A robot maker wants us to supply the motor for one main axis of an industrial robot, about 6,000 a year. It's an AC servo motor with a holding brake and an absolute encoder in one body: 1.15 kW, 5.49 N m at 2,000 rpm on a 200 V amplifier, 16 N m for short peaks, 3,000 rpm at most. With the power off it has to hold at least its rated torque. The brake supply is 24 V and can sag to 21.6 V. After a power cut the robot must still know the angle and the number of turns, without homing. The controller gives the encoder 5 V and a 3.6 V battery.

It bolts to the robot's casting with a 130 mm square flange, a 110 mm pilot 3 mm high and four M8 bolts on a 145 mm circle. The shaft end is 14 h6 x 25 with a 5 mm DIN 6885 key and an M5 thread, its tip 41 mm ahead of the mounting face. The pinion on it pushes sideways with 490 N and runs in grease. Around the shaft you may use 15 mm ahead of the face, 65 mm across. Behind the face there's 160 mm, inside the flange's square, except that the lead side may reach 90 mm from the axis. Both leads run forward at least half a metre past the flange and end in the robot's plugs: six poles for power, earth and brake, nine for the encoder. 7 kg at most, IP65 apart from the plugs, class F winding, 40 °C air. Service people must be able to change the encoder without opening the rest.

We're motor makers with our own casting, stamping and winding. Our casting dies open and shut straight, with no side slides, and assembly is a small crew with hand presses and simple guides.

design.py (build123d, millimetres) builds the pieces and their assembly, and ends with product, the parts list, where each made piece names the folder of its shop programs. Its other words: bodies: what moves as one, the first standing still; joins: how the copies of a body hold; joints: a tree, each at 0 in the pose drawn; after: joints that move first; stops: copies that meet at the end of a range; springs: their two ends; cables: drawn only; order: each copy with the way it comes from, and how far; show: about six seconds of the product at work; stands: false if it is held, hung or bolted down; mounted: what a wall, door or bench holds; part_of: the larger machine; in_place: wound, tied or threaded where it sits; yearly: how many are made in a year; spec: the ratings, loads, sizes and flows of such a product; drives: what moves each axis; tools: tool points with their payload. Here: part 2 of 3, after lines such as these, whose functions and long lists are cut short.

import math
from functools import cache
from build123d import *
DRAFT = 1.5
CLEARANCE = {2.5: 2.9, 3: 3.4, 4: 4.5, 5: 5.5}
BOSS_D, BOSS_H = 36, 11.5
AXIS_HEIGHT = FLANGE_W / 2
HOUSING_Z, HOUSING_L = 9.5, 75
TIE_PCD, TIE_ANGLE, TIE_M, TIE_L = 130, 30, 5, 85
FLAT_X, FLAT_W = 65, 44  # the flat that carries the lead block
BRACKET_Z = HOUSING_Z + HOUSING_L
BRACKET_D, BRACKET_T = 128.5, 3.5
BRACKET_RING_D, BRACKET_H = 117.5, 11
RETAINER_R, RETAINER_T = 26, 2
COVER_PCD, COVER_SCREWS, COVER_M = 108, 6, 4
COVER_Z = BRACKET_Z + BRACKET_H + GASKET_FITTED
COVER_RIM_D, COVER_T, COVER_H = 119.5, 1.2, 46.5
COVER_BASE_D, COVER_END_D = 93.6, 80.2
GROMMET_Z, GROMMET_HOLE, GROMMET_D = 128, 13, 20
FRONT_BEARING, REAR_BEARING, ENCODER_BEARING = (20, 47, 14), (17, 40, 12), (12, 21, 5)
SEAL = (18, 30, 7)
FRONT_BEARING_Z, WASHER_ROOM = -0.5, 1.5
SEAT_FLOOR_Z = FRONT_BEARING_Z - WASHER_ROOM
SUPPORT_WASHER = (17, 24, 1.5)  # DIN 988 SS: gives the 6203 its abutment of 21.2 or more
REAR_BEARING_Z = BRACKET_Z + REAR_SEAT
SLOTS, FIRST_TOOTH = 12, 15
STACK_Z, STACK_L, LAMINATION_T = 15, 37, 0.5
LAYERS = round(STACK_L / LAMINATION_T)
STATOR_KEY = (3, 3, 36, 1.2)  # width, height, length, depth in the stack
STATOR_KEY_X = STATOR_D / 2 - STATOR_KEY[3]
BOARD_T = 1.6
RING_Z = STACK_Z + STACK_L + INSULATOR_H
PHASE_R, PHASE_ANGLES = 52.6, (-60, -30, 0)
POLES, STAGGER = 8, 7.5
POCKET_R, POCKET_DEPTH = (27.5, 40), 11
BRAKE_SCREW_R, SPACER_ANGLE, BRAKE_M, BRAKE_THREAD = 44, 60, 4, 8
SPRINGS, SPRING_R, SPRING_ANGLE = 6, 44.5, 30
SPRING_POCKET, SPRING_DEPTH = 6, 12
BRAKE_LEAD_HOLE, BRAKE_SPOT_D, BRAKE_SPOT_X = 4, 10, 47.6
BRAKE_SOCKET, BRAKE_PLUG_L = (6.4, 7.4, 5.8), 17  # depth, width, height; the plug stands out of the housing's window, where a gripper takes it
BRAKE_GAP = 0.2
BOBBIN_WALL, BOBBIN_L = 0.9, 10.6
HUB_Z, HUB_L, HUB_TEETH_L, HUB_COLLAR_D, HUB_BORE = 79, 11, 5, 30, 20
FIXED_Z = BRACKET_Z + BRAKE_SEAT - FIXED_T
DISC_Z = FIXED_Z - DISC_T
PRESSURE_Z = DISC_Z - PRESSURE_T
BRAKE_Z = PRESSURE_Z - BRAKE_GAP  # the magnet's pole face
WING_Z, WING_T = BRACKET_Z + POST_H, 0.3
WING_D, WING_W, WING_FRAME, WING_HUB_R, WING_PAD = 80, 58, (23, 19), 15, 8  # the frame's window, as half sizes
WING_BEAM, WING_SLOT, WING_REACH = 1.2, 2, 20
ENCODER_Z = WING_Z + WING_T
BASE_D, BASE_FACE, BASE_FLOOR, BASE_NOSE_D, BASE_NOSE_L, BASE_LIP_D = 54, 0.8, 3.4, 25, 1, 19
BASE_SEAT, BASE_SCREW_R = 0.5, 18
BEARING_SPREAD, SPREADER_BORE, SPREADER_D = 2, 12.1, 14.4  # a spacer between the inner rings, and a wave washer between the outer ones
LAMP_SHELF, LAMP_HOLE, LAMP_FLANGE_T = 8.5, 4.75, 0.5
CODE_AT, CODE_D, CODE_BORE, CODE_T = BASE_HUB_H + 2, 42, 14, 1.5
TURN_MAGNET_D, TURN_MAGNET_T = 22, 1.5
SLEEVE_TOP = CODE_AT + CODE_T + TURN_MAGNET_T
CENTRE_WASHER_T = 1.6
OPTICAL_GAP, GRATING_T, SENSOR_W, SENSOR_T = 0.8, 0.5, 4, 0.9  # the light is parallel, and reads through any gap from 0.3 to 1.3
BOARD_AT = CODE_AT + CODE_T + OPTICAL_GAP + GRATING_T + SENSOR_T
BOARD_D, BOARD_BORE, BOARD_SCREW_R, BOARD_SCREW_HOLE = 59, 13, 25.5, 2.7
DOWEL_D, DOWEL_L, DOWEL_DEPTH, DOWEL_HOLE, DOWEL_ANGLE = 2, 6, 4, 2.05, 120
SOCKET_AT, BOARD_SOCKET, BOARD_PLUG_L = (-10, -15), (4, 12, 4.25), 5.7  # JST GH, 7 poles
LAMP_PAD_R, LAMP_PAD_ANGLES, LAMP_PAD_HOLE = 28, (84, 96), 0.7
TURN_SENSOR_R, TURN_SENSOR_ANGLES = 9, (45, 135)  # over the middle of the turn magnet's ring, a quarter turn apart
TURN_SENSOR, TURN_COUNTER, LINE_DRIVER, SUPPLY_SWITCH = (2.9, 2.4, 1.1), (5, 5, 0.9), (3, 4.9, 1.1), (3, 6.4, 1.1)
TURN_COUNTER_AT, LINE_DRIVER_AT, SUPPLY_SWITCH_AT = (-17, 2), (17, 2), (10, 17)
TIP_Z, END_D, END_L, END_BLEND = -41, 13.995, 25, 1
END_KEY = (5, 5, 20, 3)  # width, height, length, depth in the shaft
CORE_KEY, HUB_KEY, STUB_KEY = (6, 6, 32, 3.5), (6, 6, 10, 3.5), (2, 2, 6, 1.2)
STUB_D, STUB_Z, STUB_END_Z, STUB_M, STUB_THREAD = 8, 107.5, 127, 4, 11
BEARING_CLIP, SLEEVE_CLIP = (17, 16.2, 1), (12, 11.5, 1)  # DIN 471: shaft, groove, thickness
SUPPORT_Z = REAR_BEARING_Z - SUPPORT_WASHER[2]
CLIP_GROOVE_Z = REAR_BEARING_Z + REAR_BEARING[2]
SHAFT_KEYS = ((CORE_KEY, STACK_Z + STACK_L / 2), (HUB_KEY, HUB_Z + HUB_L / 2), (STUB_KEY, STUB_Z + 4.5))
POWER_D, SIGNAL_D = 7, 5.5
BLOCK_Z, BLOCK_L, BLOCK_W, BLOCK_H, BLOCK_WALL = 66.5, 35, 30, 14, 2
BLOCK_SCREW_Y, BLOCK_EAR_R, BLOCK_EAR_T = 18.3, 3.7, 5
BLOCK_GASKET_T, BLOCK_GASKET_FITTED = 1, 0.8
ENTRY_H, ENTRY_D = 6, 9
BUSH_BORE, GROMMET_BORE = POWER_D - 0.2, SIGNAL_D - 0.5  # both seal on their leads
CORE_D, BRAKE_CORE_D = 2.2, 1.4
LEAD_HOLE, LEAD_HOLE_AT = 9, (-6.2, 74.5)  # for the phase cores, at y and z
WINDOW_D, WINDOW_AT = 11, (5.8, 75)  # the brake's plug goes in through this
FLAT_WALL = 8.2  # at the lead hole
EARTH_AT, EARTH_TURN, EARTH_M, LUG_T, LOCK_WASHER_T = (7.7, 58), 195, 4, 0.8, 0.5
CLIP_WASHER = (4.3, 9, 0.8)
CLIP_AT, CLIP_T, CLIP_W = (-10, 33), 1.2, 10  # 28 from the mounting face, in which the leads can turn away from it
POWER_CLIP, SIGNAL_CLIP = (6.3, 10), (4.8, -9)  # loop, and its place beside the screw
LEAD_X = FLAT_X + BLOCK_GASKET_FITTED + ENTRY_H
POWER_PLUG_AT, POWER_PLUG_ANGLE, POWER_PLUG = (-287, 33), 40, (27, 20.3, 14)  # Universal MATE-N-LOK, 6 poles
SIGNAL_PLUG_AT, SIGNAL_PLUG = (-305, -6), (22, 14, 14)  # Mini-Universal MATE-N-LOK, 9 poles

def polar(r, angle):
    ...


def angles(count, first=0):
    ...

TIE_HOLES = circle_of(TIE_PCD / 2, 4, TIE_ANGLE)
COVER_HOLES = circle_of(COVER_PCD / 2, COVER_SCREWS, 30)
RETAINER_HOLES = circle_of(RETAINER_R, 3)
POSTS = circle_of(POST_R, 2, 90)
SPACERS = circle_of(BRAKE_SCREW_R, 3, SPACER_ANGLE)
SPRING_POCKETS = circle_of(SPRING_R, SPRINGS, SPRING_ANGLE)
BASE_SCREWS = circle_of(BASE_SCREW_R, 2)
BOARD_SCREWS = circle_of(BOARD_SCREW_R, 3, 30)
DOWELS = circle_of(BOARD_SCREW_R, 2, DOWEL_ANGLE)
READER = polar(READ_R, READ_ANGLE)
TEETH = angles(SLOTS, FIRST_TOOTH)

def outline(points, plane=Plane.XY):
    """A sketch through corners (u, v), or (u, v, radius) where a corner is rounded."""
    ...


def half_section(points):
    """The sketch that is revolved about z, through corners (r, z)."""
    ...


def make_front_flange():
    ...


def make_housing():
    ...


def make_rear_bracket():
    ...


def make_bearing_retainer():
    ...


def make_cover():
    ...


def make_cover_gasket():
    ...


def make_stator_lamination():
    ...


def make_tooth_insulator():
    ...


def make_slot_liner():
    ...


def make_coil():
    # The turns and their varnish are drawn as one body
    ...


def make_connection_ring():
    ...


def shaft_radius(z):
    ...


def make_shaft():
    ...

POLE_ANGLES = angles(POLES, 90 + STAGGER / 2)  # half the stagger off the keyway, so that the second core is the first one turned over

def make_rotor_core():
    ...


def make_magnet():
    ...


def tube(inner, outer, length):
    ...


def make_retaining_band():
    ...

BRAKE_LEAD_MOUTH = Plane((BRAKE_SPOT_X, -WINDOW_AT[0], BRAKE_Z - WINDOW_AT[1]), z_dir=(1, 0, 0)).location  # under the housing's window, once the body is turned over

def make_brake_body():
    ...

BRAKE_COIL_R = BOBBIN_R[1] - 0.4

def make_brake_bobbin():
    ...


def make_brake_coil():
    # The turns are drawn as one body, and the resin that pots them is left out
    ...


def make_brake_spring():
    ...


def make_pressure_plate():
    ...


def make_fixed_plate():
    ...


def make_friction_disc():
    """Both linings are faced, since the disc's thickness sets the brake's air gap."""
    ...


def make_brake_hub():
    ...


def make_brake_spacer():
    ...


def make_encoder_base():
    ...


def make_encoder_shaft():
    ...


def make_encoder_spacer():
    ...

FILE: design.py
def make_wing_mount():
    """A flat cross slide. Four beams along y hang the encoder in a stiff frame, and four along x hang the frame on the posts: soft across the shaft, stiff about it."""
    (window_x, window_y), frame = WING_FRAME, WING_W / 2
    beam_x, beam_y = window_x - WING_SLOT - WING_BEAM, frame + WING_SLOT + WING_BEAM
    pad, anchor = WING_PAD / 2, WING_REACH + WING_PAD / 2
    quarter = [(frame, frame, 3), (anchor, frame, 0.8), (anchor, beam_y, 1.5), (pad, beam_y, 0.8), (pad, WING_D / 2, 2)]
    half = [*quarter, *((-x, y, radius) for x, y, radius in quarter[::-1])]
    with BuildPart() as wing:
        with BuildSketch(mode=Mode.PRIVATE) as windows:
            Rectangle(2 * beam_x, 2 * window_y)
            Rectangle(2 * beam_x, WING_PAD, mode=Mode.SUBTRACT)
            Circle(WING_HUB_R, mode=Mode.SUBTRACT)
            fillet(windows.vertices().filter_by(lambda v: abs(v.Y) > 1 and abs(v.X) > 1), 0.8)
        with BuildSketch():
            add(outline([*half, *((-x, -y, radius) for x, y, radius in half)]))
            add(windows.sketch, mode=Mode.SUBTRACT)
            with PolarLocations(window_x - WING_SLOT / 2, 2):
                SlotOverall(2 * window_y, WING_SLOT, rotation=90, mode=Mode.SUBTRACT)
            with PolarLocations(frame + WING_SLOT / 2, 2, 90):
                SlotOverall(2 * WING_REACH, WING_SLOT, rotation=90, mode=Mode.SUBTRACT)
            Circle(BASE_NOSE_D / 2 + 0.1, mode=Mode.SUBTRACT)
            with Locations(POSTS + BASE_SCREWS):
                Circle(CLEARANCE[3] / 2, mode=Mode.SUBTRACT)
        extrude(amount=WING_T)
    return wing.part


def make_encoder_board():
    with BuildPart() as board:
        with BuildSketch():
            Circle(BOARD_D / 2)
            Circle(BOARD_BORE / 2, mode=Mode.SUBTRACT)
            with Locations(BOARD_SCREWS):
                Circle(BOARD_SCREW_HOLE / 2, mode=Mode.SUBTRACT)
            with Locations(DOWELS):
                Circle(DOWEL_HOLE / 2, mode=Mode.SUBTRACT)
            with Locations([polar(LAMP_PAD_R, a) for a in LAMP_PAD_ANGLES]):
                Circle(LAMP_PAD_HOLE / 2, mode=Mode.SUBTRACT)
        extrude(amount=BOARD_T)
    return board.part


def make_code_disc():
    return tube(CODE_BORE, CODE_D, CODE_T)


def make_turn_magnet():
    return tube(CODE_BORE, TURN_MAGNET_D, TURN_MAGNET_T)


def make_grating():
    with BuildPart() as grating:
        Box(SENSOR_W, SENSOR_W, GRATING_T, align=(Align.CENTER, Align.CENTER, Align.MAX))
    return grating.part


def make_photodiode_array():
    with BuildPart() as chip:
        Box(SENSOR_W, SENSOR_W, SENSOR_T, align=(Align.CENTER, Align.CENTER, Align.MAX))
    return chip.part


def board_chip(size):
    """A chip that lies on z = 0."""
    with BuildPart() as chip:
        Box(*size, align=(Align.CENTER, Align.CENTER, Align.MIN))
    return chip.part


def make_lamp():
    """A TO-18 can with a lens."""
    with BuildPart() as lamp:
        revolve(half_section([(0, 0), (2.7, 0), (2.7, LAMP_FLANGE_T), (2.35, LAMP_FLANGE_T), (2.35, 4.5), (2, 4.5), (2, 5.7, 1.1), (0, 5.7)]), Axis.Z)
        with Locations((-1.27, 0, -2), (1.27, 0, -2)):
            Cylinder(0.23, 4)
    return lamp.part


def wire_socket(size):
    """A keyed header that lies on z = 0; its mouth looks along +x."""
    depth, width, height = size
    with BuildPart() as socket:
        Box(depth, width, height, align=(Align.CENTER, Align.CENTER, Align.MIN))
        with Locations((1, 0, height / 2)):
            Box(depth, width - 2, height - 1.3, mode=Mode.SUBTRACT)
        with Locations((1, width / 2 - 1.6, height - 0.55)):  # key
            Box(depth, 0.8, 0.5, mode=Mode.SUBTRACT)
        with Locations((depth / 2 - 1.4, 0, height - 0.25)):  # window of the catch
            Box(1.4, 2.8, 1, mode=Mode.SUBTRACT)
    return socket.part


def wire_plug(size, length):
    """It lies as in its socket."""
    depth, width, height = size
    middle, catch, top = 1 + (length - depth) / 2, depth / 2 - 0.75, height - 0.75
    with BuildPart() as plug:
        with Locations((middle, 0, height / 2)):
            Box(length, width - 2.05, height - 1.35)
        with Locations((middle, width / 2 - 1.6, height - 0.55)):
            Box(length, 0.7, 0.4)
        extrude(outline([(catch - 1.25, top), (catch, top), (catch, top + 0.45), (catch - 0.25, top + 0.45)], Plane.XZ), amount=1.2, both=True)
    return plug.part


# ---------------------------------------------------------------- leads

def cover_wall_x():
    """Radius of the cover's outer face at the grommet."""
    rise = (GROMMET_Z - COVER_Z - COVER_T) / (COVER_H - COVER_T)
    return (COVER_BASE_D + (COVER_END_D - COVER_BASE_D) * rise) / 2


GROMMET_ON_COVER = Plane((cover_wall_x(), 0, GROMMET_Z - COVER_Z), x_dir=(0, 0, 1), z_dir=(1, 0, 0)).location


def cover_cone(grow):
    """The cover's cone, grown by so much, as the grommet sees it."""
    with BuildPart() as cone:
        with Locations(GROMMET_ON_COVER.inverse() * Pos(0, 0, COVER_T)):
            Cone(COVER_BASE_D / 2 + grow, COVER_END_D / 2 + grow, COVER_H - COVER_T, rotation=(0, 0, 180), align=(Align.CENTER, Align.CENTER, Align.MIN))
    return cone.part


def make_encoder_grommet():
    with BuildPart() as flange:  # lies on the cover's cone
        Cylinder(GROMMET_D / 2, 12)
        add(cover_cone(2), mode=Mode.INTERSECT)
        with BuildSketch(Plane.XY.offset(-3)):
            Rectangle(GROMMET_D - 1, 2.6)
            Rectangle(2.6, GROMMET_D - 1)
        extrude(amount=8, taper=2)
        add(cover_cone(-0.1), mode=Mode.SUBTRACT)
    with BuildPart() as lip:  # snaps in behind the wall
        Cylinder(GROMMET_HOLE / 2 + 1.1, 12)
        add(cover_cone(-COVER_T + 0.1), mode=Mode.INTERSECT)
        add(cover_cone(-COVER_T - 1.4), mode=Mode.SUBTRACT)
    with BuildPart() as grommet:
        revolve(half_section([(0, -4), (GROMMET_HOLE / 2 + 0.3, -4), (GROMMET_HOLE / 2 + 0.3, 1), (5.2, 3), (4.2, 10, 1), (0, 10)]), Axis.Z)
        add([flange.part, lip.part])
        Hole(GROMMET_BORE / 2)
    return grommet.part


def block_room():
    with BuildPart() as room:
        with BuildSketch():
            RectangleRounded(BLOCK_L - 2 * BLOCK_WALL, BLOCK_W - 2 * BLOCK_WALL, 1.2)
        extrude(amount=BLOCK_H - BLOCK_WALL, taper=DRAFT)
        fillet(room.edges().group_by(Axis.Z)[-1], 0.6)
    return room.part


def block_entry(length):
    """The hole for the power lead's bush, from inside the block out through its front wall."""
    with BuildPart() as entry:
        with BuildSketch(Plane.YZ.offset(BLOCK_WALL + 1 - BLOCK_L / 2)):
            with Locations((0, ENTRY_H)):
                Circle(ENTRY_D / 2 - 0.03)
        extrude(amount=-length, taper=-1)
    return entry.part


def make_lead_block():
    with BuildPart() as block:
        with BuildSketch():
            RectangleRounded(BLOCK_L, BLOCK_W, 3)
        extrude(amount=BLOCK_H, taper=DRAFT)
        fillet(block.edges().group_by(Axis.Z)[-1], 2.4)
        with BuildSketch():
            SlotCenterToCenter(2 * BLOCK_SCREW_Y, 2 * BLOCK_EAR_R, rotation=90)
        extrude(amount=BLOCK_EAR_T, taper=DRAFT)
        with BuildSketch():  # feet under the ears: the screws clamp these, and so set the gasket's squeeze
            SlotCenterToCenter(2 * BLOCK_SCREW_Y, 2 * BLOCK_EAR_R, rotation=90)
            Rectangle(BLOCK_L, BLOCK_W + 0.6, mode=Mode.SUBTRACT)
        extrude(amount=-BLOCK_GASKET_FITTED, taper=DRAFT)
        add([block_room(), block_entry(5)], mode=Mode.SUBTRACT)
        with Locations((0, BLOCK_SCREW_Y), (0, -BLOCK_SCREW_Y)):
            Hole(CLEARANCE[3] / 2)
    return block.part


def make_block_gasket():
    with BuildPart() as gasket:
        with BuildSketch():
            RectangleRounded(BLOCK_L, BLOCK_W, 3)
            RectangleRounded(BLOCK_L - 6.2, BLOCK_W - 6.2, 1, mode=Mode.SUBTRACT)
        extrude(amount=BLOCK_GASKET_T)
    return gasket.part


def make_lead_bush():
    """z = 0 is the block's front face; the tail points to -z."""
    neck, bore = ENTRY_D / 2 + 0.2, BUSH_BORE / 2
    with BuildPart() as bush:
        revolve(half_section([(bore, -9), (bore + 0.9, -9), (neck + 0.8, -1), (neck + 0.8, 0.2), (neck, 0.2), (neck, BLOCK_WALL + 0.1),
                              (neck + 0.6, BLOCK_WALL + 0.1), (neck - 0.3, BLOCK_WALL + 2), (bore, BLOCK_WALL + 2)]), Axis.Z)
    return bush.part


def make_hole_bushing():
    r, wall = LEAD_HOLE / 2, FLAT_WALL
    with BuildPart() as bushing:
        revolve(half_section([(r - 0.8, -wall - 1), (r - 0.2, -wall - 1), (r + 0.6, -wall), (r, -wall), (r, 0), (r + 0.8, 0), (r + 0.8, 0.8), (r - 0.8, 0.8, 0.5)]), Axis.Z)
    return bushing.part


def make_earth_lug():
    with BuildPart() as lug:
        with BuildSketch():
            Circle(3.6)
            Rectangle(6, 3.4, align=(Align.MAX, Align.CENTER))
            Circle(2.15, mode=Mode.SUBTRACT)
        extrude(amount=LUG_T)
        with BuildSketch(Plane.YZ.offset(-5)):
            with Locations((0, 1.9)):
                Circle(1.85)
                Circle(1.1, mode=Mode.SUBTRACT)
        extrude(amount=-4.5)
    return lug.part


def make_lock_washer():
    with BuildPart() as washer:
        with BuildSketch():
            Circle(4)
            Circle(2.15, mode=Mode.SUBTRACT)
            with PolarLocations(4, 11):
                Rectangle(1.8, 0.4, mode=Mode.SUBTRACT)
        extrude(amount=LOCK_WASHER_T)
    return washer.part


def cable_clip(size):
    """A P-clip that squeezes its lead by 0.7 all round. It stands on z = 0, with its screw at the origin and the lead along x."""
    loop, reach = size[0] / 2, size[1]
    with BuildPart() as clip:
        with BuildSketch(Plane.YZ):
            with Locations((reach, loop + CLIP_T)):
                Circle(loop + CLIP_T)
            with Locations(((reach - math.copysign(CLIP_W / 2, reach)) / 2, CLIP_T)):
                Rectangle(abs(reach) + CLIP_W / 2, 2 * CLIP_T)
            with Locations((reach, loop + CLIP_T)):
                Circle(loop, mode=Mode.SUBTRACT)
        extrude(amount=CLIP_W / 2, both=True)
        Hole(CLEARANCE[4] / 2)
    return clip.part


def contact_pitch(size):
    return 0.31 * size[1]


def contacts(size):
    """Where the contacts lie in a plug's rear face, as (y, z): three abreast, in as many rows as it is high."""
    pitch, height = contact_pitch(size), size[2]
    rows = int(height / pitch)
    return [(k * pitch, height / 2 + ((rows - 1) / 2 - j) * pitch) for k in (-1, 0, 1) for j in range(rows)]


def plug_housing(size):
    """A latched plug that lies on z = 0; the cores enter at x = 0."""
    (length, width, height), pitch = size, contact_pitch(size)
    with BuildPart() as plug:
        Box(1.5, width, height, align=(Align.MAX, Align.CENTER, Align.MIN))
        with Locations((0, 0, 0.5)):
            Box(0.55 * length, width - 1.5, height - 1, align=(Align.MAX, Align.CENTER, Align.MIN))
        with BuildSketch(Plane.YZ):
            with Locations(contacts(size)[1:]):
                Circle(0.42 * pitch)
            with Locations(contacts(size)[0]):  # the square post keys the plug
                Rectangle(0.84 * pitch, 0.84 * pitch)
        extrude(amount=-length)
        for side in (1, -1):
            y = side * (width / 2 - 0.8)
            latch = [(-4, y), (-4, y + side * 2.6), (-0.8 * length, y + side * 2.6), (-0.7 * length, y + side * 0.6), (-0.7 * length, y + side * 1.6), (-6, y + side * 1.6), (-6, y)]
            extrude(outline(latch, Plane.XY.offset(height / 2)), amount=height / 5, both=True)
        with Locations([Plane.YZ.location * Pos(*p) for p in contacts(size)]):
            Hole(0.29 * pitch, 5)
    return plug.part


# ---------------------------------------------------------------- standard parts

def shank(m, length, top=0):
    tip = 0.12 * m
    return [(m / 2, top), (m / 2, tip - length), (m / 2 - tip, -length), (0, -length)]


def cap_screw(m, length):
    """ISO 4762"""
    head, key = {3: (5.5, 2.5), 4: (7, 3), 5: (8.5, 4)}[m]
    with BuildPart() as screw:
        revolve(half_section([(0, m), (head / 2 - m / 12, m), (head / 2, 0.9 * m), (head / 2, 0), *shank(m, length)]), Axis.Z)
        with BuildSketch(Plane.XY.offset(m)):
            RegularPolygon(key / 2, 6, major_radius=False)
        extrude(amount=-0.55 * m, mode=Mode.SUBTRACT)
    return screw.part


def countersunk_screw(m, length):
    """ISO 10642"""
    head, key = 2.24 * m, {3: 2, 4: 2.5}[m]
    with BuildPart() as screw:
        revolve(half_section([(0, 0), (head / 2, 0), *shank(m, length, (m - head) / 2)]), Axis.Z)
        with BuildSketch():
            RegularPolygon(key / 2, 6, major_radius=False)
        extrude(amount=-0.44 * m, mode=Mode.SUBTRACT)
    return screw.part


def pan_screw(m, length):
    """ISO 7045"""
    head, height = {2.5: (5, 2.1), 3: (5.6, 2.4), 4: (8, 3.1)}[m]
    with BuildPart() as screw:
        revolve(half_section([(0, height), (head / 2, height, 0.55 * height), (head / 2, 0), *shank(m, length)]), Axis.Z)
        with BuildSketch(Plane.XY.offset(height)):
            Rectangle(0.5 * head, 0.2 * m)
            Rectangle(0.2 * m, 0.5 * head)
        extrude(amount=-0.55 * height, mode=Mode.SUBTRACT)
    return screw.part


def dowel(d, length):
    """ISO 2338"""
    with BuildPart() as pin:
        Cylinder(d / 2, length, align=(Align.CENTER, Align.CENTER, Align.MIN))
        chamfer(pin.edges().filter_by(GeomType.CIRCLE), d / 10)
    return pin.part


def parallel_key(size, round_ends=True):
    """DIN 6885 A or B; it lies along z and stands on y = 0."""
    width, height, length, _ = size
    with BuildPart() as key:
        with BuildSketch(Plane((0, 0, 0), x_dir=(0, 0, 1), z_dir=(0, 1, 0))):
            SlotOverall(length, width) if round_ends else Rectangle(length, width)
        extrude(amount=height)
        chamfer(key.edges().group_by(Axis.Y)[-1], width / 20)
    return key.part


def circlip(size):
    """DIN 471, as it sits in its groove."""
    d, groove, t = size
    back, lug = 0.07 * d + 1.1, 0.07 * d + 2.4
    with BuildPart() as clip:
        with BuildSketch():
            with Locations((0, -back / 4)):
                Circle(groove / 2 + 0.75 * back)
            with Locations([polar(groove / 2 + lug / 2 - 0.3, a) for a in (72, 108)]):
                Circle(lug / 2)
                Circle(0.75, mode=Mode.SUBTRACT)
            Circle(groove / 2, mode=Mode.SUBTRACT)
            Rectangle(0.14 * d, d, align=(Align.CENTER, Align.MIN), mode=Mode.SUBTRACT)
        extrude(amount=t)
    return clip.part


def bearing_split(size):
    return size[0] / 2 + 0.16 * (size[1] - size[0])


def ball_row(size, play=0):
    """The room that the balls sweep."""
    with BuildPart() as row:
        with Locations((0, 0, size[2] / 2)):
            Torus((size[0] + size[1]) / 4, 0.14 * (size[1] - size[0]) + play)
    return row.part


def inner_ring(size):
    r, width, edge = size[0] / 2, size[2], min(size[2] / 16, 0.6)
    with BuildPart() as ring:
        revolve(half_section([(r + edge, 0), (bearing_split(size), 0), (bearing_split(size), width), (r + edge, width), (r, width - edge), (r, edge)]), Axis.Z)
        add(ball_row(size, 0.03), mode=Mode.SUBTRACT)
    return ring.part


def outer_ring(size):
    # The balls, their cage and both seals are drawn as part of this ring
    r, width, edge = size[1] / 2, size[2], min(size[2] / 16, 0.6)
    lip, rim = bearing_split(size) + 0.3, r - 0.12 * (size[1] - size[0])
    with BuildPart() as ring:
        revolve(half_section([(lip, 0.2), (rim, 0.2), (rim, 0), (r - edge, 0), (r, edge), (r, width - edge), (r - edge, width), (rim, width), (rim, width - 0.2), (lip, width - 0.2)]), Axis.Z)
        add(ball_row(size))
    return ring.part


def make_lip_seal():
    """Its spring-loaded lip looks toward the reducer's grease, at z = 0."""
    shaft, r, width = SEAL[0] / 2, SEAL[1] / 2 + 0.1, SEAL[2]
    with BuildPart() as seal:
        revolve(half_section([(r - 1.4, 0), (r, 0), (r, width - 0.6), (r - 0.5, width), (shaft + 0.3, width), (shaft + 0.9, width - 2), (shaft - 0.25, 2),
                              (shaft + 0.7, 0.8), (shaft + 2.4, 0.8), (shaft + 2.4, 3), (shaft + 1.9, width - 1.6), (r - 1.4, width - 1.6)]), Axis.Z)
    return seal.part


def wave_washer(inner, outer, t, room, waves):
    """Drawn 0.1 into each of the faces that it presses."""
    rise = room + 0.2 - t
    rims = [Edge.make_spline([Vector(*polar(d / 2, a), rise * (1 + math.cos(math.radians(waves * a))) / 2 - 0.1) for a in angles(48)], periodic=True) for d in (inner, outer)]
    with BuildPart() as washer:
        add(Solid.extrude(Face.make_surface_from_curves(*rims), (0, 0, t)))
    return washer.part


# ---------------------------------------------------------------- places

MOTOR = Plane((0, 0, AXIS_HEIGHT), x_dir=(0, 1, 0), z_dir=(1, 0, 0)).location
OVER = Rot(0, 180, 0)
MAGNET_BODY = MOTOR * Pos(0, 0, BRAKE_Z) * Rot(180, 0, 0)
BRAKE_SOCKET_PLACE = MOTOR * Pos(BRAKE_SPOT_X + BRAKE_SOCKET[0] / 2, WINDOW_AT[0], WINDOW_AT[1] - BRAKE_SOCKET[2] / 2)
POWER_PLUG_PLACE = Pos(*POWER_PLUG_AT) * Rot(0, 0, POWER_PLUG_ANGLE)
ENCODER_BOARD_Z = ENCODER_Z + BOARD_AT
STACK_MIDDLE_Z = STACK_Z + STACK_L / 2


def at(z, xy=(0, 0), angle=0):
    return MOTOR * Pos(*xy, z) * Rot(0, 0, angle)


def on_flat(y, z, lift=0):
    return MOTOR * Plane((FLAT_X + lift, y, z), x_dir=(0, 0, 1), z_dir=(1, 0, 0)).location


def in_keyway(key, z):
    return at(z, (0, shaft_radius(z) - key[3]))


if __name__ == "__main__":
    lamination, insulator, liner, coil = make_stator_lamination(), make_tooth_insulator(), make_slot_liner(), make_coil()
    core, magnet, spring, spacer = make_rotor_core(), make_magnet(), make_brake_spring(), make_brake_spacer()
    board_dowel, turn_sensor = dowel(DOWEL_D, DOWEL_L), board_chip(TURN_SENSOR)
    small_inner, small_outer = inner_ring(ENCODER_BEARING), outer_ring(ENCODER_BEARING)
    tie_bolt, cover_screw, m3_cap = cap_screw(TIE_M, TIE_L), cap_screw(COVER_M, 10), cap_screw(3, 8)
    brake_screw = countersunk_screw(BRAKE_M, 20)
    wing_screw, board_screw, block_screw = pan_screw(3, 5), pan_screw(2.5, 6), pan_screw(3, 10)
    small_bearings = [at(ENCODER_Z + BASE_SEAT + k * (ENCODER_BEARING[2] + BEARING_SPREAD)) for k in range(2)]
    rows = [at(STACK_Z), at(STACK_Z + STACK_L) * OVER]
    assembly = Compound(children=[
        at(0) * make_front_flange(),  # Front flange-1
        at(HOUSING_Z) * make_housing(),  # Housing-1
        at(BRACKET_Z) * make_rear_bracket(),  # Rear bracket-1
        *[at(BRACKET_Z + BRACKET_T, p) * tie_bolt for p in TIE_HOLES],  # Tie bolt
        at(BRACKET_Z + BRACKET_H) * make_cover_gasket(),  # Cover gasket-1
        at(COVER_Z) * make_cover(),  # Cover-1
        *[at(COVER_Z + COVER_T, p) * cover_screw for p in COVER_HOLES],  # Cover screw
        at(-BOSS_H) * make_lip_seal(),  # Lip seal-1
        at(SEAT_FLOOR_Z) * wave_washer(40, 46, 0.5, WASHER_ROOM, 4),  # Wave washer-1
        at(FRONT_BEARING_Z) * inner_ring(FRONT_BEARING),  # Front bearing inner ring-1
        at(FRONT_BEARING_Z) * outer_ring(FRONT_BEARING),  # Front bearing outer ring-1
        at(SUPPORT_Z) * tube(SUPPORT_WASHER[0] + 0.1, *SUPPORT_WASHER[1:]),  # Support washer-1
        at(REAR_BEARING_Z) * inner_ring(REAR_BEARING),  # Rear bearing inner ring-1
        at(REAR_BEARING_Z) * outer_ring(REAR_BEARING),  # Rear bearing outer ring-1
        at(CLIP_GROOVE_Z) * circlip(BEARING_CLIP),  # Bearing circlip-1
        at(REAR_BEARING_Z + REAR_BEARING[2]) * make_bearing_retainer(),  # Bearing retainer-1
        *[at(REAR_BEARING_Z + REAR_BEARING[2] + RETAINER_T, p) * m3_cap for p in RETAINER_HOLES],  # Retainer screw
        *[at(STACK_Z + k * LAMINATION_T, angle=a) * lamination for a in TEETH for k in range(LAYERS)],  # Stator lamination
        *[at(STACK_MIDDLE_Z, angle=a) * Rot(turn, 0, 0) * Pos(0, 0, STACK_L / 2) * insulator for a in TEETH for turn in (0, 180)],  # Tooth insulator
        *[at(STACK_MIDDLE_Z, angle=a) * Rot(turn, 0, 0) * liner for a in TEETH for turn in (0, 180)],  # Slot liner
        *[at(STACK_MIDDLE_Z, angle=a) * coil for a in TEETH],  # Stator coil
        at(STACK_MIDDLE_Z, polar(STATOR_KEY_X, FIRST_TOOTH), FIRST_TOOTH - 90) * parallel_key(STATOR_KEY, round_ends=False),  # Stator key-1
        at(RING_Z) * make_connection_ring(),  # Connection ring-1
        at(0) * make_shaft(),  # Shaft-1
        in_keyway(END_KEY, TIP_Z + END_KEY[2] / 2) * parallel_key(END_KEY, round_ends=False),  # Output key-1
        in_keyway(*SHAFT_KEYS[0]) * parallel_key(CORE_KEY),  # Core key-1
        in_keyway(*SHAFT_KEYS[1]) * parallel_key(HUB_KEY),  # Hub key-1
        in_keyway(*SHAFT_KEYS[2]) * parallel_key(STUB_KEY),  # Encoder key-1
        *[row * core for row in rows],  # Rotor core
        *[row * Rot(0, 0, a) * magnet for row in rows for a in POLE_ANGLES],  # Rotor magnet
        at(STACK_Z) * make_retaining_band(),  # Retaining band-1
        at(HUB_Z + HUB_L) * OVER * make_brake_hub(),  # Brake hub-1
        MAGNET_BODY * make_brake_body(),  # Brake body-1
        MAGNET_BODY * Pos(0, 0, POCKET_DEPTH - BOBBIN_L) * make_brake_bobbin(),  # Brake bobbin-1
        MAGNET_BODY * Pos(0, 0, POCKET_DEPTH - BOBBIN_L) * make_brake_coil(),  # Brake coil-1
        MAGNET_BODY * BRAKE_LEAD_MOUTH * Pos(0, 0, -8) * tube(BRAKE_LEAD_HOLE - 1, BRAKE_LEAD_HOLE + 0.2, 8),  # Brake lead sleeve-1
        BRAKE_SOCKET_PLACE * wire_socket(BRAKE_SOCKET),  # Brake socket-1
        BRAKE_SOCKET_PLACE * wire_plug(BRAKE_SOCKET, BRAKE_PLUG_L),  # Brake plug-1
        *[at(BRAKE_Z - SPRING_DEPTH, p) * spring for p in SPRING_POCKETS],  # Brake spring
        at(PRESSURE_Z) * make_pressure_plate(),  # Pressure plate-1
        at(DISC_Z) * make_friction_disc(),  # Friction disc-1
        at(FIXED_Z) * make_fixed_plate(),  # Fixed plate-1
        *[at(BRAKE_Z, p) * spacer for p in SPACERS],  # Brake spacer
        *[at(BRACKET_Z + BRACKET_H, p) * brake_screw for p in SPACERS],  # Brake screw
        at(WING_Z) * make_wing_mount(),  # Wing mount-1
        *[at(WING_Z, p) * OVER * wing_screw for p in BASE_SCREWS],  # Wing screw
        *[at(ENCODER_Z, p) * wing_screw for p in POSTS],  # Wing screw
        at(ENCODER_Z) * make_encoder_base(),  # Encoder base-1
        at(ENCODER_Z) * make_encoder_shaft(),  # Encoder shaft-1
        *[place * small_inner for place in small_bearings],  # Encoder bearing inner ring
        *[place * small_outer for place in small_bearings],  # Encoder bearing outer ring
        small_bearings[0] * Pos(0, 0, ENCODER_BEARING[2]) * make_encoder_spacer(),  # Encoder spacer-1
        small_bearings[0] * Pos(0, 0, ENCODER_BEARING[2]) * wave_washer(17.6, 20.6, 0.25, BEARING_SPREAD, 3),  # Encoder wave washer-1
        at(ENCODER_Z + BASE_SEAT - SLEEVE_CLIP[2], angle=180) * circlip(SLEEVE_CLIP),  # Encoder circlip-1
        at(ENCODER_Z + CODE_AT) * make_code_disc(),  # Code disc-1
        at(ENCODER_Z + CODE_AT + CODE_T) * make_turn_magnet(),  # Turn magnet-1
        at(ENCODER_Z + LAMP_SHELF - LAMP_FLANGE_T, READER) * make_lamp(),  # Encoder lamp-1
        at(ENCODER_BOARD_Z, READER) * make_photodiode_array(),  # Photodiode array-1
        at(ENCODER_BOARD_Z - SENSOR_T, READER) * make_grating(),  # Grating-1
        *[at(ENCODER_BOARD_Z - DOWEL_DEPTH, p) * board_dowel for p in DOWELS],  # Board dowel
        at(ENCODER_BOARD_Z) * make_encoder_board(),  # Encoder board-1
        *[at(ENCODER_BOARD_Z + BOARD_T, p) * board_screw for p in BOARD_SCREWS],  # Board screw
        *[at(ENCODER_BOARD_Z + BOARD_T, polar(TURN_SENSOR_R, a), a) * turn_sensor for a in TURN_SENSOR_ANGLES],  # Turn sensor
        at(ENCODER_BOARD_Z + BOARD_T, TURN_COUNTER_AT) * board_chip(TURN_COUNTER),  # Turn counter-1
        at(ENCODER_BOARD_Z + BOARD_T, LINE_DRIVER_AT) * board_chip(LINE_DRIVER),  # Line driver-1
        at(ENCODER_BOARD_Z + BOARD_T, SUPPLY_SWITCH_AT) * board_chip(SUPPLY_SWITCH),  # Supply switch-1

        at(ENCODER_BOARD_Z + BOARD_T, SOCKET_AT) * wire_socket(BOARD_SOCKET),  # Board socket-1
        at(ENCODER_BOARD_Z + BOARD_T, SOCKET_AT) * wire_plug(BOARD_SOCKET, BOARD_PLUG_L),  # Board plug-1
        at(ENCODER_Z + SLEEVE_TOP) * tube(4.3, 12, CENTRE_WASHER_T),  # Centre washer-1
        at(ENCODER_Z + SLEEVE_TOP + CENTRE_WASHER_T) * cap_screw(STUB_M, 12),  # Centre screw-1
        at(COVER_Z) * GROMMET_ON_COVER * make_encoder_grommet(),  # Encoder grommet-1
        on_flat(*LEAD_HOLE_AT) * make_hole_bushing(),  # Hole bushing-1
        on_flat(*EARTH_AT) * Rot(0, 0, -EARTH_TURN) * make_earth_lug(),  # Earth lug-1
        on_flat(*EARTH_AT, LUG_T) * make_lock_washer(),  # Earth washer-1
        on_flat(*EARTH_AT, LUG_T + LOCK_WASHER_T) * pan_screw(EARTH_M, 6),  # Earth screw-1
        on_flat(0, BLOCK_Z) * make_block_gasket(),  # Block gasket-1
        on_flat(0, BLOCK_Z, BLOCK_GASKET_FITTED) * make_lead_block(),  # Lead block-1
        *[on_flat(y, BLOCK_Z, BLOCK_GASKET_FITTED + BLOCK_EAR_T) * block_screw for y in (BLOCK_SCREW_Y, -BLOCK_SCREW_Y)],  # Block screw
        at(BLOCK_Z - BLOCK_L / 2, (LEAD_X, 0)) * make_lead_bush(),  # Lead bush-1
        on_flat(*CLIP_AT) * Rot(0, 0, 180) * cable_clip(SIGNAL_CLIP),  # Encoder clip-1
        on_flat(*CLIP_AT, 2 * CLIP_T) * Rot(0, 0, 180) * cable_clip(POWER_CLIP),  # Cable clip-1
        on_flat(*CLIP_AT, 4 * CLIP_T) * tube(*CLIP_WASHER),  # Clip washer-1
        on_flat(*CLIP_AT, 4 * CLIP_T + CLIP_WASHER[2]) * pan_screw(4, 10),  # Clip screw-1
        POWER_PLUG_PLACE * plug_housing(POWER_PLUG),  # Power plug-1
        Pos(*SIGNAL_PLUG_AT) * plug_housing(SIGNAL_PLUG),  # Encoder plug-1
    ])


def world(x, y, z):
    """A point of the motor's frame in the product's."""
    return [z, x, y + AXIS_HEIGHT]


def lead(d, finish, inside, outside=(), start=None, end=None):
    """A cable through points of the motor's frame, and on through points of the product's; start and end are its directions there."""
    points = [Vector(world(*p)) for p in inside] + [Vector(p) for p in outside]
    chords = [(b - a).normalized() for a, b in zip(points, points[1:])]
    ways = [Vector(start or chords[0]), *(a + b for a, b in zip(chords, chords[1:])), Vector(end or chords[-1])]
    return {"d": d, "finish": finish, "through": [["frame", list(p), list(w.normalized())] for p, w in zip(points, ways)]}


def copies(name, count, first=1):
    return [f"{name}-{k}" for k in range(first, first + count)]


def made(name, material, finish, **more):
    return {name: {"folder": name.lower().replace(" ", "_"), "material": material, "finish": finish, **more}}


def bought(name, what, **more):
    return {name: {"bought": what, **more}}


def put(names, way=None, travel=20):
    return {"put": [names] if isinstance(names, str) else names, **({"from": way, "travel": travel} if way else {})}


def pairs(first, second, how):
    return [[a, b, how] for a, b in zip(first, second)]


FRONT, REAR, ABOVE, LEAD_SIDE, INWARD = [-1, 0, 0], [1, 0, 0], [0, 0, 1], [0, 1, 0], [0, -1, 0]
STACKS = [copies("Stator lamination", LAYERS, 1 + k * LAYERS) for k in range(SLOTS)]
MAGNETS = copies("Rotor magnet", 2 * POLES)
SMALL_INNER, SMALL_OUTER = copies("Encoder bearing inner ring", 2), copies("Encoder bearing outer ring", 2)
BOARD_CHIPS = [*copies("Turn sensor", 2), "Turn counter-1", "Line driver-1", "Supply switch-1"]


def segment_steps(k):
    """One tooth is stacked, insulated and wound on its own."""
    sides = [[0, *polar(1, TEETH[k] + a)] for a in (90, -90)]
    return {"group": f"segment {k + 1}", "steps": [
        put(STACKS[k][0]), *(put(sheet, REAR, 2) for sheet in STACKS[k][1:]),
        *(put(f"Slot liner-{2 * k + j + 1}", way) for j, way in enumerate(sides)),
        *(put(f"Tooth insulator-{2 * k + j + 1}", way) for j, way in enumerate((REAR, FRONT))),
        {"put": [f"Stator coil-{k + 1}"], "in_place": "wound"}]}


def segment_joins(k):
    """The sheets carry bonding varnish. The wound tooth is dipped and baked, soldered into the ring, and bonded as the housing shrinks onto it."""
    stack, coil = STACKS[k], f"Stator coil-{k + 1}"
    return [*pairs(stack, stack[1:], "glue"), [stack[0], "Housing-1", "glue"],
            *pairs(copies("Tooth insulator", 2, 2 * k + 1), (stack[-1], stack[0]), "glue"),
            *([liner, coil, "glue"] for liner in copies("Slot liner", 2, 2 * k + 1)),
            *([coil, insulator, "tie"] for insulator in copies("Tooth insulator", 2, 2 * k + 1)), [coil, "Connection ring-1", "solder"]]


POWER_RUN = [(-24, 70.5, 40), (-53, 71, 28), (-90, 74, 9), (-113, 65, 3.6), (-135, 56.5, 3.6), (-186, 51, 3.6), (-226, 60, 3.6), (-254, 65, 4), (-281, 75.5, 5),
             (-341, 103, 10), (-385, 112, 10), (-412, 134, 17), (-392, 140, 25), (-336, 104, 30), (-304, 89, 30), (-279, 75, 26), (-264, 58, 20), (-257, 46, 16), (-257, 36, 12)]
SIGNAL_RUN = [(-22, 75, 35), (-53, 82, 23), (-94, 87, 6), (-118, 78.5, 3), (-145, 70.5, 3), (-163, 62, 5), (-183, 47, 10), (-201, 45, 14.5), (-224, 47.5, 25),
              (-248, 51, 32), (-264, 39, 31), (-250, 24.5, 27), (-229, 19, 21), (-213, 6, 11), (-213, -12, 4), (-227, -24.5, 3), (-251, -27, 3), (-282, -38, 3),
              (-310, -50, 3), (-322, -36, 3), (-300, -23, 3), (-271, -17, 3), (-260, -12, 4), (-259, -5, 7), (-267, -2, 10), (-286, -5, 7)]
POWER_CORES = (*((colour, CORE_D) for colour in ("red", "green", "white", "blue")), ("black", BRAKE_CORE_D), ("yellow", BRAKE_CORE_D))
BUSH_END = (LEAD_X, 0, BLOCK_Z - BLOCK_L / 2 + BLOCK_WALL + 2)
SIGNAL_CORES = ("red", "black", "orange", "grey", "blue", "white", "green")  # 5 V, 0 V, battery plus and minus, data pair, the shield's sleeved drain wire
IN_SIGNAL_CLIP = (FLAT_X + CLIP_T + SIGNAL_CLIP[0] / 2, CLIP_AT[0] + SIGNAL_CLIP[1])
CLIP_ENDS = (CLIP_AT[1] + CLIP_W / 2, CLIP_AT[1] - CLIP_W / 2)


def plug_core(colour, d, y, z):
    """From the end of the power lead's jacket to its contact."""
    behind, mouth = (tuple((POWER_PLUG_PLACE * Pos(x, y * share, z)).position) for x, share in ((7, 0.9), (0, 1)))
    return lead(d, f"{colour} plastic", [], [POWER_RUN[-1], (-268, 33 + y / 2, 6 + z / 2), behind, mouth])


def jacket_end(angle):
    """Where a core leaves the power lead's jacket, inside the block."""
    x, y = polar(POWER_D / 4, angle)
    return LEAD_X + x, y, BUSH_END[2]


def phase_core(colour, in_jacket, in_hole, angle):
    """Unbroken from the jacket, down through the housing's wall, along it and forward to its pad on the connection ring."""
    y, z = (middle + off for middle, off in zip(LEAD_HOLE_AT, polar(1.6, in_hole)))
    x = LEAD_X + z - LEAD_HOLE_AT[1]  # the cores bend about one centre
    over = [(x, y, 67), (x - 2, y, z - 2), (FLAT_X, y, z), (FLAT_X - 7, y, z)]
    along = [(*polar(PHASE_R, a), z) for a in range(-15, angle + 8, -15)] + [(*polar(PHASE_R, angle + 2.5), RING_Z + BOARD_T + 5.5)] if angle else [(PHASE_R + 1.5, y + 1.5, z - 2.5)]
    return lead(CORE_D, f"{colour} plastic", [jacket_end(in_jacket), *over, *along, (*polar(PHASE_R, angle), RING_Z + BOARD_T)], start=REAR, end=FRONT)


def earth_core():
    """It loops back to its lug, so that it is the last core to come taut."""
    dz, dy = polar(-9.5, EARTH_TURN)
    barrel = (FLAT_X + 1.9, EARTH_AT[0] + dy, EARTH_AT[1] + dz)
    return lead(CORE_D, "green plastic", [jacket_end(0), (LEAD_X + 3.5, -1.5, 63), (LEAD_X + 4, -1.5, 73), (LEAD_X + 2, 5, 79.8), (LEAD_X - 2.5, 11, 74.5), barrel], start=REAR)


def brake_core(colour, in_jacket, side):
    """From the jacket into its pole of the brake's plug, which stands out of the housing's window."""
    y, z = WINDOW_AT[0] + side, WINDOW_AT[1]
    return lead(BRAKE_CORE_D, f"{colour} plastic", [jacket_end(in_jacket), (LEAD_X, y - 2, z - 14), (LEAD_X, y, z - 6), (LEAD_X - 1.8, y, z - 1.8), (BRAKE_SPOT_X + 1 + BRAKE_PLUG_L, y, z)], start=REAR, end=INWARD)


def brake_tail(side):
    """An end of the brake's coil, through its sleeve to the socket's pin."""
    y, z = WINDOW_AT[0] + side, WINDOW_AT[1]
    return lead(0.6, "copper", [(math.sqrt(BRAKE_COIL_R ** 2 - y ** 2), y, z), (BRAKE_SPOT_X, y, z)])


def signal_core(k, colour):
    """From the end of the lead's jacket to its pole of the plug, by one turn round the board, so that the cover comes off before the plug does."""
    (dy, dz), y = polar(1 if k < 6 else 0, 60 * k + 180), 1.25 * (k - 3)
    turn = [(*polar(r - dy, a), z + dz) for r, a, z in ((34, -12, 129), (33, -45, 133), (33, -90, 136), (33, -135, 136), (33, 180, 136), (33, 135, 136), (33, 90, 136), (33, 45, 136), (29, -5, 136), (25, -35, 136.5))]
    mouth = (SOCKET_AT[0] + 1 + BOARD_PLUG_L - BOARD_SOCKET[0] / 2, SOCKET_AT[1] + y, ENCODER_BOARD_Z + BOARD_T + BOARD_SOCKET[2] / 2)
    return lead(0.9, f"{colour} plastic", [(cover_wall_x() - 4, dy, GROMMET_Z + dz), *turn, (8, mouth[1], mouth[2] + 1.5), mouth], start=INWARD, end=INWARD)


def lamp_wire(side, pad):
    """From a leg of the lamp, out of its recess and up to the board."""
    leg = (READER[0] + 1.27 * side, READER[1], ENCODER_Z + LAMP_SHELF - LAMP_FLANGE_T - 4)
    return lead(0.6, "red plastic", [leg, (*polar(24, pad), ENCODER_Z + 3), (*polar(LAMP_PAD_R + 0.3, pad), ENCODER_Z + 7), (*polar(LAMP_PAD_R, pad), ENCODER_BOARD_Z)], end=REAR)


product = {
    "name": "AC servo motor with absolute encoder and holding brake, 1.15 kW",
    "yearly": 6000,
    "part_of": "industrial robot",
    "pieces": {
        **made("Front flange", "aluminium A380", "#565e49 paint"),
        **made("Housing", "aluminium 6063-T6", "#151513 paint"),
        **made("Rear bracket", "aluminium A380", "#1d1d1a paint"),
        **made("Cover", "steel DC01", "#111110 paint"),
        **made("Cover gasket", "foam", "black rubber"),  # closed-cell NBR sponge, which the thin rim can squeeze by a third
        **made("Bearing retainer", "steel DC01", "zinc steel"),
        **made("Stator lamination", "electrical steel M400-50A", "steel"),
        **made("Tooth insulator", "PPS-GF40", "#b9a77c plastic"),  # class F, and V0 by nature
        **made("Slot liner", "PET", "#efe6c8 plastic", flexible=True),  # NMN laminate, class F (155 C): polyester film between two aramid papers
        **made("Connection ring", "FR4", "green plastic"),  # high-Tg, 170 C
        **made("Shaft", "steel C45", "steel"),
        **made("Rotor core", "sintered steel", "steel"),
        **made("Brake body", "mild steel S235", "zinc steel"),
        **made("Brake bobbin", "PBT-GF30 V0", "#e8e2cf plastic"),
        **made("Brake spring", "spring steel", "steel"),
        **made("Pressure plate", "mild steel S235", "blackened steel"),
        **made("Fixed plate", "mild steel S235", "blackened steel"),
        **made("Friction disc", "bakelite", "#4a3626 plastic"),  # a phenolic brake lining, friction class FF: 0.35 to 0.45 on dry steel, cold and hot
        **made("Brake hub", "sintered steel", "steel"),
        **made("Brake spacer", "free-cutting steel 11SMnPb30", "steel"),
        **made("Encoder base", "aluminium A380", "aluminium"),
        **made("Encoder shaft", "stainless steel 303", "stainless steel"),
        **made("Encoder spacer", "stainless steel 303", "stainless steel"),
        **made("Wing mount", "stainless spring steel 301", "stainless steel", flexible=True),
        **made("Encoder board", "FR4", "green plastic"),
        **made("Encoder grommet", "rubber NBR", "black rubber"),
        **made("Lead block", "PBT-GF30 V0", "black plastic"),
        **made("Block gasket", "rubber NBR", "black rubber"),
        **made("Lead bush", "rubber NBR", "black rubber"),
        **bought("Stator coil", "enamelled copper wire 1.12 class F, 46 turns, motor winding 200 V 7.3 A", material="copper", finish="copper", grams=50),
        **bought("Brake coil", "enamelled copper wire 0.315 class F, 680 turns, 24 V 18 W", material="copper", finish="copper", grams=101),
        **bought("Rotor magnet", "NdFeB arc magnet N42UH, nickel plated", finish="nickel", grams=9.9),
        **bought("Retaining band", "aramid roving in epoxy", material="aramid", finish="#c9a53a plastic", grams=3, flexible=True),  # limp while it is wound, hard once cured
        **bought("Front bearing inner ring", "BEARING 6204"), **bought("Front bearing outer ring", "BEARING 6204"),
        **bought("Rear bearing inner ring", "BEARING 6203"), **bought("Rear bearing outer ring", "BEARING 6203"),
        **bought("Encoder bearing inner ring", "BEARING 6801"), **bought("Encoder bearing outer ring", "BEARING 6801"),
        **bought("Lip seal", "radial shaft seal DIN 3760 A 18 x 30 x 7 FKM", material="rubber FKM", finish="#3a2a22 rubber", grams=7),
        **bought("Wave washer", "wave spring washer 46 x 40 x 0.5 for a 6204 bearing, four waves, free height 2.5, 120 N at 1.5", material="spring steel", finish="blackened steel", grams=1.6, flexible=True),
        **bought("Bearing circlip", "circlip DIN 471 17 x 1", material="spring steel", finish="blackened steel", grams=0.8, flexible=True),
        **bought("Encoder wave washer", "wave spring washer 20.6 x 17.6 x 0.25 for a 6801 bearing, three waves, free height 2.6, 15 N at 2", material="spring steel", finish="blackened steel", grams=0.2, flexible=True),
        **bought("Support washer", "supporting ring DIN 988 SS 17 x 24 x 1.5, hardened and ground", material="spring steel", finish="steel", grams=2.6),
        **bought("Encoder circlip", "circlip DIN 471 12 x 1", material="spring steel", finish="blackened steel", grams=0.5, flexible=True),
        **bought("Output key", "parallel key DIN 6885 B 5 x 5 x 20", material="steel C45", finish="steel", grams=3.9),
        **bought("Stator key", "parallel key DIN 6885 B 3 x 3 x 36", material="steel C45", finish="steel", grams=2.5),
        **bought("Core key", "parallel key DIN 6885 A 6 x 6 x 32", material="steel C45", finish="steel", grams=8.7),
        **bought("Hub key", "parallel key DIN 6885 A 6 x 6 x 10", material="steel C45", finish="steel", grams=2.5),
        **bought("Encoder key", "parallel key DIN 6885 A 2 x 2 x 6", material="steel C45", finish="steel", grams=0.2),
        **bought("Code disc", "glass code disc 42 x 14 x 1.5, three chrome nonius tracks and a centring ring", material="glass", finish="clear", grams=4.6),
        **bought("Grating", "glass index grating 4 x 4 x 0.5", material="glass", finish="clear", grams=0.02),
        **bought("Turn magnet", "bonded NdFeB ring magnet 22 x 14 x 1.5, two poles across its diameter, 0.6 T", finish="dark grey plastic", grams=2),
        **bought("Encoder lamp", "infrared LED 850 nm in an isolated TO-18 can with collimating lens, 1.5 V 20 mA", finish="nickel", grams=0.3),
        **bought("Photodiode array", "encoder chip: differential photodiode array for three nonius tracks, interpolator, lamp control and SPI, optical QFN-24, 3.3 V 20 mA", finish="black plastic", grams=0.04),
        **bought("Turn sensor", "magnetoresistive latch, in-plane field, switches at 3 mT, 1 kHz, 1.5 uA, SOT-23", finish="black plastic", grams=0.01),
        **bought("Turn counter", "microcontroller 1.8 to 5.5 V with SPI and UART, wakes on a pin's change, 2 uA asleep with its memory kept, QFN-32", finish="black plastic", grams=0.07),
        **bought("Line driver", "RS-485 transceiver, half duplex, 5 V with 3.3 V logic, MSOP-8", finish="black plastic", grams=0.03),
        **bought("Supply switch", "battery backup switch with 3.3 V regulators, 2 uA on the battery, TSSOP-8", finish="black plastic", grams=0.04),
        **bought("Board socket", "JST GH socket SM07B-GHS-TB, 7 poles 1 A", finish="#efe9d6 plastic", grams=0.3),
        **bought("Board plug", "JST GH plug GHR-07V-S, 7 poles 1 A", finish="white plastic", grams=0.2),
        **bought("Brake socket", "keyed upright header, 2 poles at 2 mm, 3 A, 125 C", finish="#efe9d6 plastic", grams=0.3),
        **bought("Brake plug", "keyed latching plug, 2 poles at 2 mm, 3 A, 125 C", finish="white plastic", grams=0.3),
        **bought("Power plug", "Universal MATE-N-LOK plug, 6 poles 600 V 15 A", material="PA6", finish="#ece8cf plastic", grams=8),
        **bought("Encoder plug", "Mini-Universal MATE-N-LOK plug, 9 poles", material="PA6", finish="#ece8cf plastic", grams=4),
        **bought("Hole bushing", "silicone grommet for a 9 mm hole in an 8 mm wall", material="silicone", finish="black rubber", grams=0.2),
        **bought("Brake lead sleeve", "silicone insulating sleeve 3 x 0.6, 8 long", material="silicone", finish="white rubber", grams=0.06),
        **bought("Earth lug", "crimp ring terminal M4 for 1.25 mm2", material="copper", finish="tin", grams=0.6),
        **bought("Earth washer", "serrated lock washer DIN 6798 A 4.3", material="spring steel", finish="zinc steel", grams=0.13),
        **bought("Cable clip", "rubber-coated P-clip cable clamp 6.3 x 10, M4", material="steel DC01", finish="black rubber", grams=2.4),
        **bought("Encoder clip", "rubber-coated P-clip cable clamp 4.8 x 10, M4", material="steel DC01", finish="black rubber", grams=2.1),
        **bought("Centre washer", "heavy washer DIN 7349 M4", material="steel C45", finish="zinc steel", grams=1.2),
        **bought("Tie bolt", f"ISO4762 M{TIE_M}x{TIE_L}", finish="blackened steel"),
        **bought("Cover screw", "ISO4762 M4x10", finish="blackened steel"),
        **bought("Retainer screw", "ISO4762 M3x8"),
        **bought("Centre screw", "ISO4762 M4x12"),
        **bought("Brake screw", "ISO10642 M4x20"),
        **bought("Board dowel", f"ISO2338 {DOWEL_D}x{DOWEL_L}"),
        **bought("Wing screw", "ISO7045 M3x5"),
        **bought("Board screw", "ISO7045 M2.5x6"),
        **bought("Block screw", "ISO7045 M3x10", finish="blackened steel"),
        **bought("Earth screw", "ISO7045 M4x6"),
        **bought("Clip washer", "ISO7089 M4", finish="blackened steel"),
        **bought("Clip screw", "ISO7045 M4x10", finish="blackened steel"),
    },
    "bodies": {
        "frame": ["Front flange-1"],
        "rotor": ["Shaft-1", "Output key-1", "Core key-1", "Hub key-1", "Encoder key-1", *copies("Rotor core", 2), *MAGNETS, "Retaining band-1", "Brake hub-1", "Support washer-1",
                  "Friction disc-1", "Front bearing inner ring-1", "Rear bearing inner ring-1", "Bearing circlip-1", "Encoder shaft-1", *SMALL_INNER, "Encoder spacer-1", "Encoder circlip-1",
                  "Code disc-1", "Turn magnet-1", "Centre washer-1", "Centre screw-1"],
        "pressure plate": ["Pressure plate-1"],
    },
    # Every screw but the earth's is set in threadlocker, and both spigots of the housing in liquid sealant; neither is listed
    "joins": [
        *(join for k in range(SLOTS) for join in segment_joins(k)),
        ["Stator key-1", "Housing-1", "glue"],
        *([f"{key} key-1", "Shaft-1", "press"] for key in ("Output", "Core", "Hub", "Encoder")),
        *([core, "Shaft-1", "press"] for core in (*copies("Rotor core", 2), "Brake hub-1")),
        *([magnet, f"Rotor core-{k // POLES + 1}", "glue"] for k, magnet in enumerate(MAGNETS)),
        *(["Retaining band-1", magnet, "tie"] for magnet in MAGNETS),
        ["Front bearing inner ring-1", "Shaft-1", "press"], ["Rear bearing inner ring-1", "Shaft-1", "press"],
        ["Bearing circlip-1", "Shaft-1", "snap"], ["Encoder circlip-1", "Encoder shaft-1", "snap"],
        ["Lip seal-1", "Front flange-1", "press"],
        ["Brake coil-1", "Brake bobbin-1", "tie"], ["Brake bobbin-1", "Brake body-1", "glue"], ["Brake lead sleeve-1", "Brake body-1", "press"],
        ["Brake socket-1", "Brake body-1", "glue"], ["Brake plug-1", "Brake socket-1", "snap"],
        *([ring, "Encoder shaft-1", "press"] for ring in SMALL_INNER), [SMALL_OUTER[0], "Encoder base-1", "glue"],  # the rear ring slides, and takes the preload
        ["Code disc-1", "Encoder shaft-1", "glue"], ["Turn magnet-1", "Encoder shaft-1", "glue"],
        ["Encoder lamp-1", "Encoder base-1", "glue"], *([pin, "Encoder base-1", "press"] for pin in copies("Board dowel", 2)),
        ["Photodiode array-1", "Encoder board-1", "solder"], ["Photodiode array-1", "Grating-1", "glue"],
        ["Board socket-1", "Encoder board-1", "solder"], ["Board plug-1", "Board socket-1", "snap"],
        *([chip, "Encoder board-1", "solder"] for chip in BOARD_CHIPS),
        ["Encoder grommet-1", "Cover-1", "snap"], ["Lead bush-1", "Lead block-1", "snap"], ["Hole bushing-1", "Housing-1", "snap"],
    ],
    "joints": [
        {"name": "shaft", "type": "hinge", "on": "frame", "moves": "rotor", "at": world(0, 0, 0), "axis": FRONT, "after": {"brake": BRAKE_GAP}},
        {"name": "brake", "type": "slide", "on": "frame", "moves": "pressure plate", "at": world(0, 0, PRESSURE_Z), "axis": FRONT, "range": [0, BRAKE_GAP]},
    ],
    "stops": [{"joint": "brake", "at": 0, "between": ["Pressure plate-1", "Friction disc-1"]},
              {"joint": "brake", "at": BRAKE_GAP, "between": ["Pressure plate-1", "Brake body-1"]}],
    "springs": [{"copy": f"Brake spring-{k + 1}", "from": ["frame", world(*p, BRAKE_Z - SPRING_DEPTH)], "to": ["pressure plate", world(*p, PRESSURE_Z)]}
                for k, p in enumerate(SPRING_POCKETS)],
    "drives": [
        # With hot magnets 5.7 N m at 7.3 A, and 16.5 N m at 23 A, where the teeth saturate; 3000 rpm at most
        {"joint": "shaft", "by": ["Stator coil-1", "Rotor magnet-1"], "rated": 5.49, "peak": 16, "speed": 18000, "brake": True},
    ],
    "tools": [{"on": "Shaft-1", "at": world(0, 0, TIP_Z + END_L / 2), "payload_kg": 1}],  # a bare motor has no payload: this is the reducer's input pinion
    # Rails, all from the robot's controller, which also holds the fuses, the overload trip, the stop circuit and the brake's surge suppressor:
    #   U, V, W   200 V, 7.3 A rated, 23 A for 3 s: power plug, 1.25 mm2 cores soldered into the connection ring, four coils a phase in star
    #   earth     power plug, green core, ring lug and lock washer on the bare housing
    #   brake     24 V, 0.75 A: power plug, black and yellow cores, brake plug and socket, coil; a stop drops this rail, and the springs close the brake
    #   encoder   5 V, 80 mA, and battery 3.6 V, 7 uA: encoder plug, shielded lead, board socket; data on one RS-485 pair
    #   shield    seventh pole of both encoder plugs, then through a board screw's pad, the encoder base and the wing mount to the frame
    #   lamp      5 V, 20 mA, from the encoder board, which holds its light steady
    "cables": [
        lead(POWER_D, "black rubber", [BUSH_END, *((LEAD_X, 0, z) for z in CLIP_ENDS), (LEAD_X, -1.5, 15), (LEAD_X, -6, 1)], POWER_RUN),
        lead(SIGNAL_D, "black rubber", [(cover_wall_x() - 4, 0, GROMMET_Z), (cover_wall_x() + 11, 0, GROMMET_Z), (66, -3, GROMMET_Z - 5), (72, -12, 108), (71, -24, 84), (70, -26, 66),
                                        (69, -22, 50), *((*IN_SIGNAL_CLIP, z) for z in CLIP_ENDS), (LEAD_X, -18, 14), (LEAD_X + 2.5, -20, 0)],
             [*SIGNAL_RUN, (SIGNAL_PLUG_AT[0], SIGNAL_PLUG_AT[1], SIGNAL_PLUG[2] / 2)], end=FRONT),
        *(plug_core(*core, *contact) for core, contact in zip(POWER_CORES, contacts(POWER_PLUG))),
        phase_core("red", -60, 120, PHASE_ANGLES[0]), phase_core("white", -120, 220, PHASE_ANGLES[1]), phase_core("blue", 180, -20, PHASE_ANGLES[2]),
        earth_core(),
        brake_core("black", 120, -1), brake_core("yellow", 60, 1), brake_tail(-1), brake_tail(1),
        *(signal_core(k, colour) for k, colour in enumerate(SIGNAL_CORES)),
        lamp_wire(1, LAMP_PAD_ANGLES[0]), lamp_wire(-1, LAMP_PAD_ANGLES[1]),
    ],
    "order": [
        put("Front flange-1"),
        put("Wave washer-1", REAR),
        {"group": "wound housing", "steps": [
            put("Housing-1"), put("Stator key-1", [0, *polar(-1, FIRST_TOOTH)], 10),
            {"group": "stator", "steps": [
                segment_steps(0), put("@segment 1"),
                *(step for k in range(1, SLOTS) for step in (segment_steps(k), put(f"@segment {k + 1}", REAR, 60))),
                put("Connection ring-1", REAR)]},
            put("@stator", REAR, 85),
            # The power lead, with its block and bush threaded on, is soldered to the ring while the housing's rear end is open
            put("Hole bushing-1", LEAD_SIDE)]},
        put("@wound housing", REAR, 40),
        # Rotor, brake and bracket become one cartridge on the bench, away from the stator's pull.
        # The disc goes onto its spline loose and in sight, the bearing centres the bracket, and only then do the screws load the springs
        {"group": "cartridge", "steps": [
            {"group": "rotor", "steps": [
                put("Shaft-1"),
                put("Core key-1", ABOVE), put("Rotor core-1", REAR, 120), put("Rotor core-2", REAR, 100),
                *(put(magnet, [0, *polar(1, a if k < POLES else 180 - a)]) for k, (magnet, a) in enumerate(zip(MAGNETS, 2 * POLE_ANGLES))),
                {"put": ["Retaining band-1"], "in_place": "wound"},
                put("Hub key-1", ABOVE), put("Brake hub-1", REAR, 60), put("Support washer-1", REAR, 40),
                put(["Front bearing inner ring-1", "Front bearing outer ring-1"], FRONT, 60)]},
            put("@rotor"),
            {"group": "brake magnet", "steps": [
                put("Brake body-1"),
                {"group": "brake winding", "steps": [put("Brake bobbin-1"), {"put": ["Brake coil-1"], "in_place": "wound"}]},
                put("@brake winding", REAR), put("Brake lead sleeve-1", LEAD_SIDE), put("Brake socket-1", LEAD_SIDE),
                put(copies("Brake spring", SPRINGS), REAR), put("Pressure plate-1", REAR), put(copies("Brake spacer", 3), REAR)]},
            put("@brake magnet", REAR, 65),
            put("Friction disc-1", REAR, 45), put("Fixed plate-1", REAR, 45), put("Rear bracket-1", REAR, 50),
            put(["Rear bearing inner ring-1", "Rear bearing outer ring-1"], REAR, 40),
            put("Bearing circlip-1", REAR, 25), put("Bearing retainer-1", REAR, 25), put(copies("Retainer screw", 3), REAR, 30),
            put(copies("Brake screw", 3), REAR, 30)]},
        # A guide sleeve on the shaft's end runs in the flange's throat before the magnets reach the stack, and comes off for the seal
        put("@cartridge", REAR, 130),
        put(copies("Tie bolt", 4), REAR, 90),
        put("Lip seal-1", FRONT, 40),
        put("Encoder key-1", ABOVE, 6),
        {"group": "encoder", "steps": [
            put("Encoder base-1"),
            put("Encoder lamp-1", FRONT), put(copies("Board dowel", 2), REAR),
            {"group": "spindle", "steps": [
                put("Encoder shaft-1"),
                put([SMALL_INNER[1], SMALL_OUTER[1]], FRONT), put("Encoder spacer-1", FRONT), put("Encoder wave washer-1", FRONT),
                put([SMALL_INNER[0], SMALL_OUTER[0]], FRONT), put("Encoder circlip-1", FRONT),
                # The play of the disc's seat is its room to be set: turning on these bearings, its centring ring is brought within 0.003 under a camera before the glue is cured
                put("Code disc-1", REAR), put("Turn magnet-1", REAR)]},
            put("@spindle", REAR, 25),
            # The grating is set on the chip's marks under the same camera, and the dowels carry both to the track
            {"group": "reader", "steps": [put("Encoder board-1"), put("Board socket-1", REAR), put(BOARD_CHIPS, REAR), put("Photodiode array-1", FRONT), put("Grating-1", FRONT)]},
            put("@reader", REAR),
            put(copies("Board screw", 3), REAR),
            put("Wing mount-1", FRONT), put(copies("Wing screw", 2), FRONT)]},
        put("@encoder", REAR, 25),
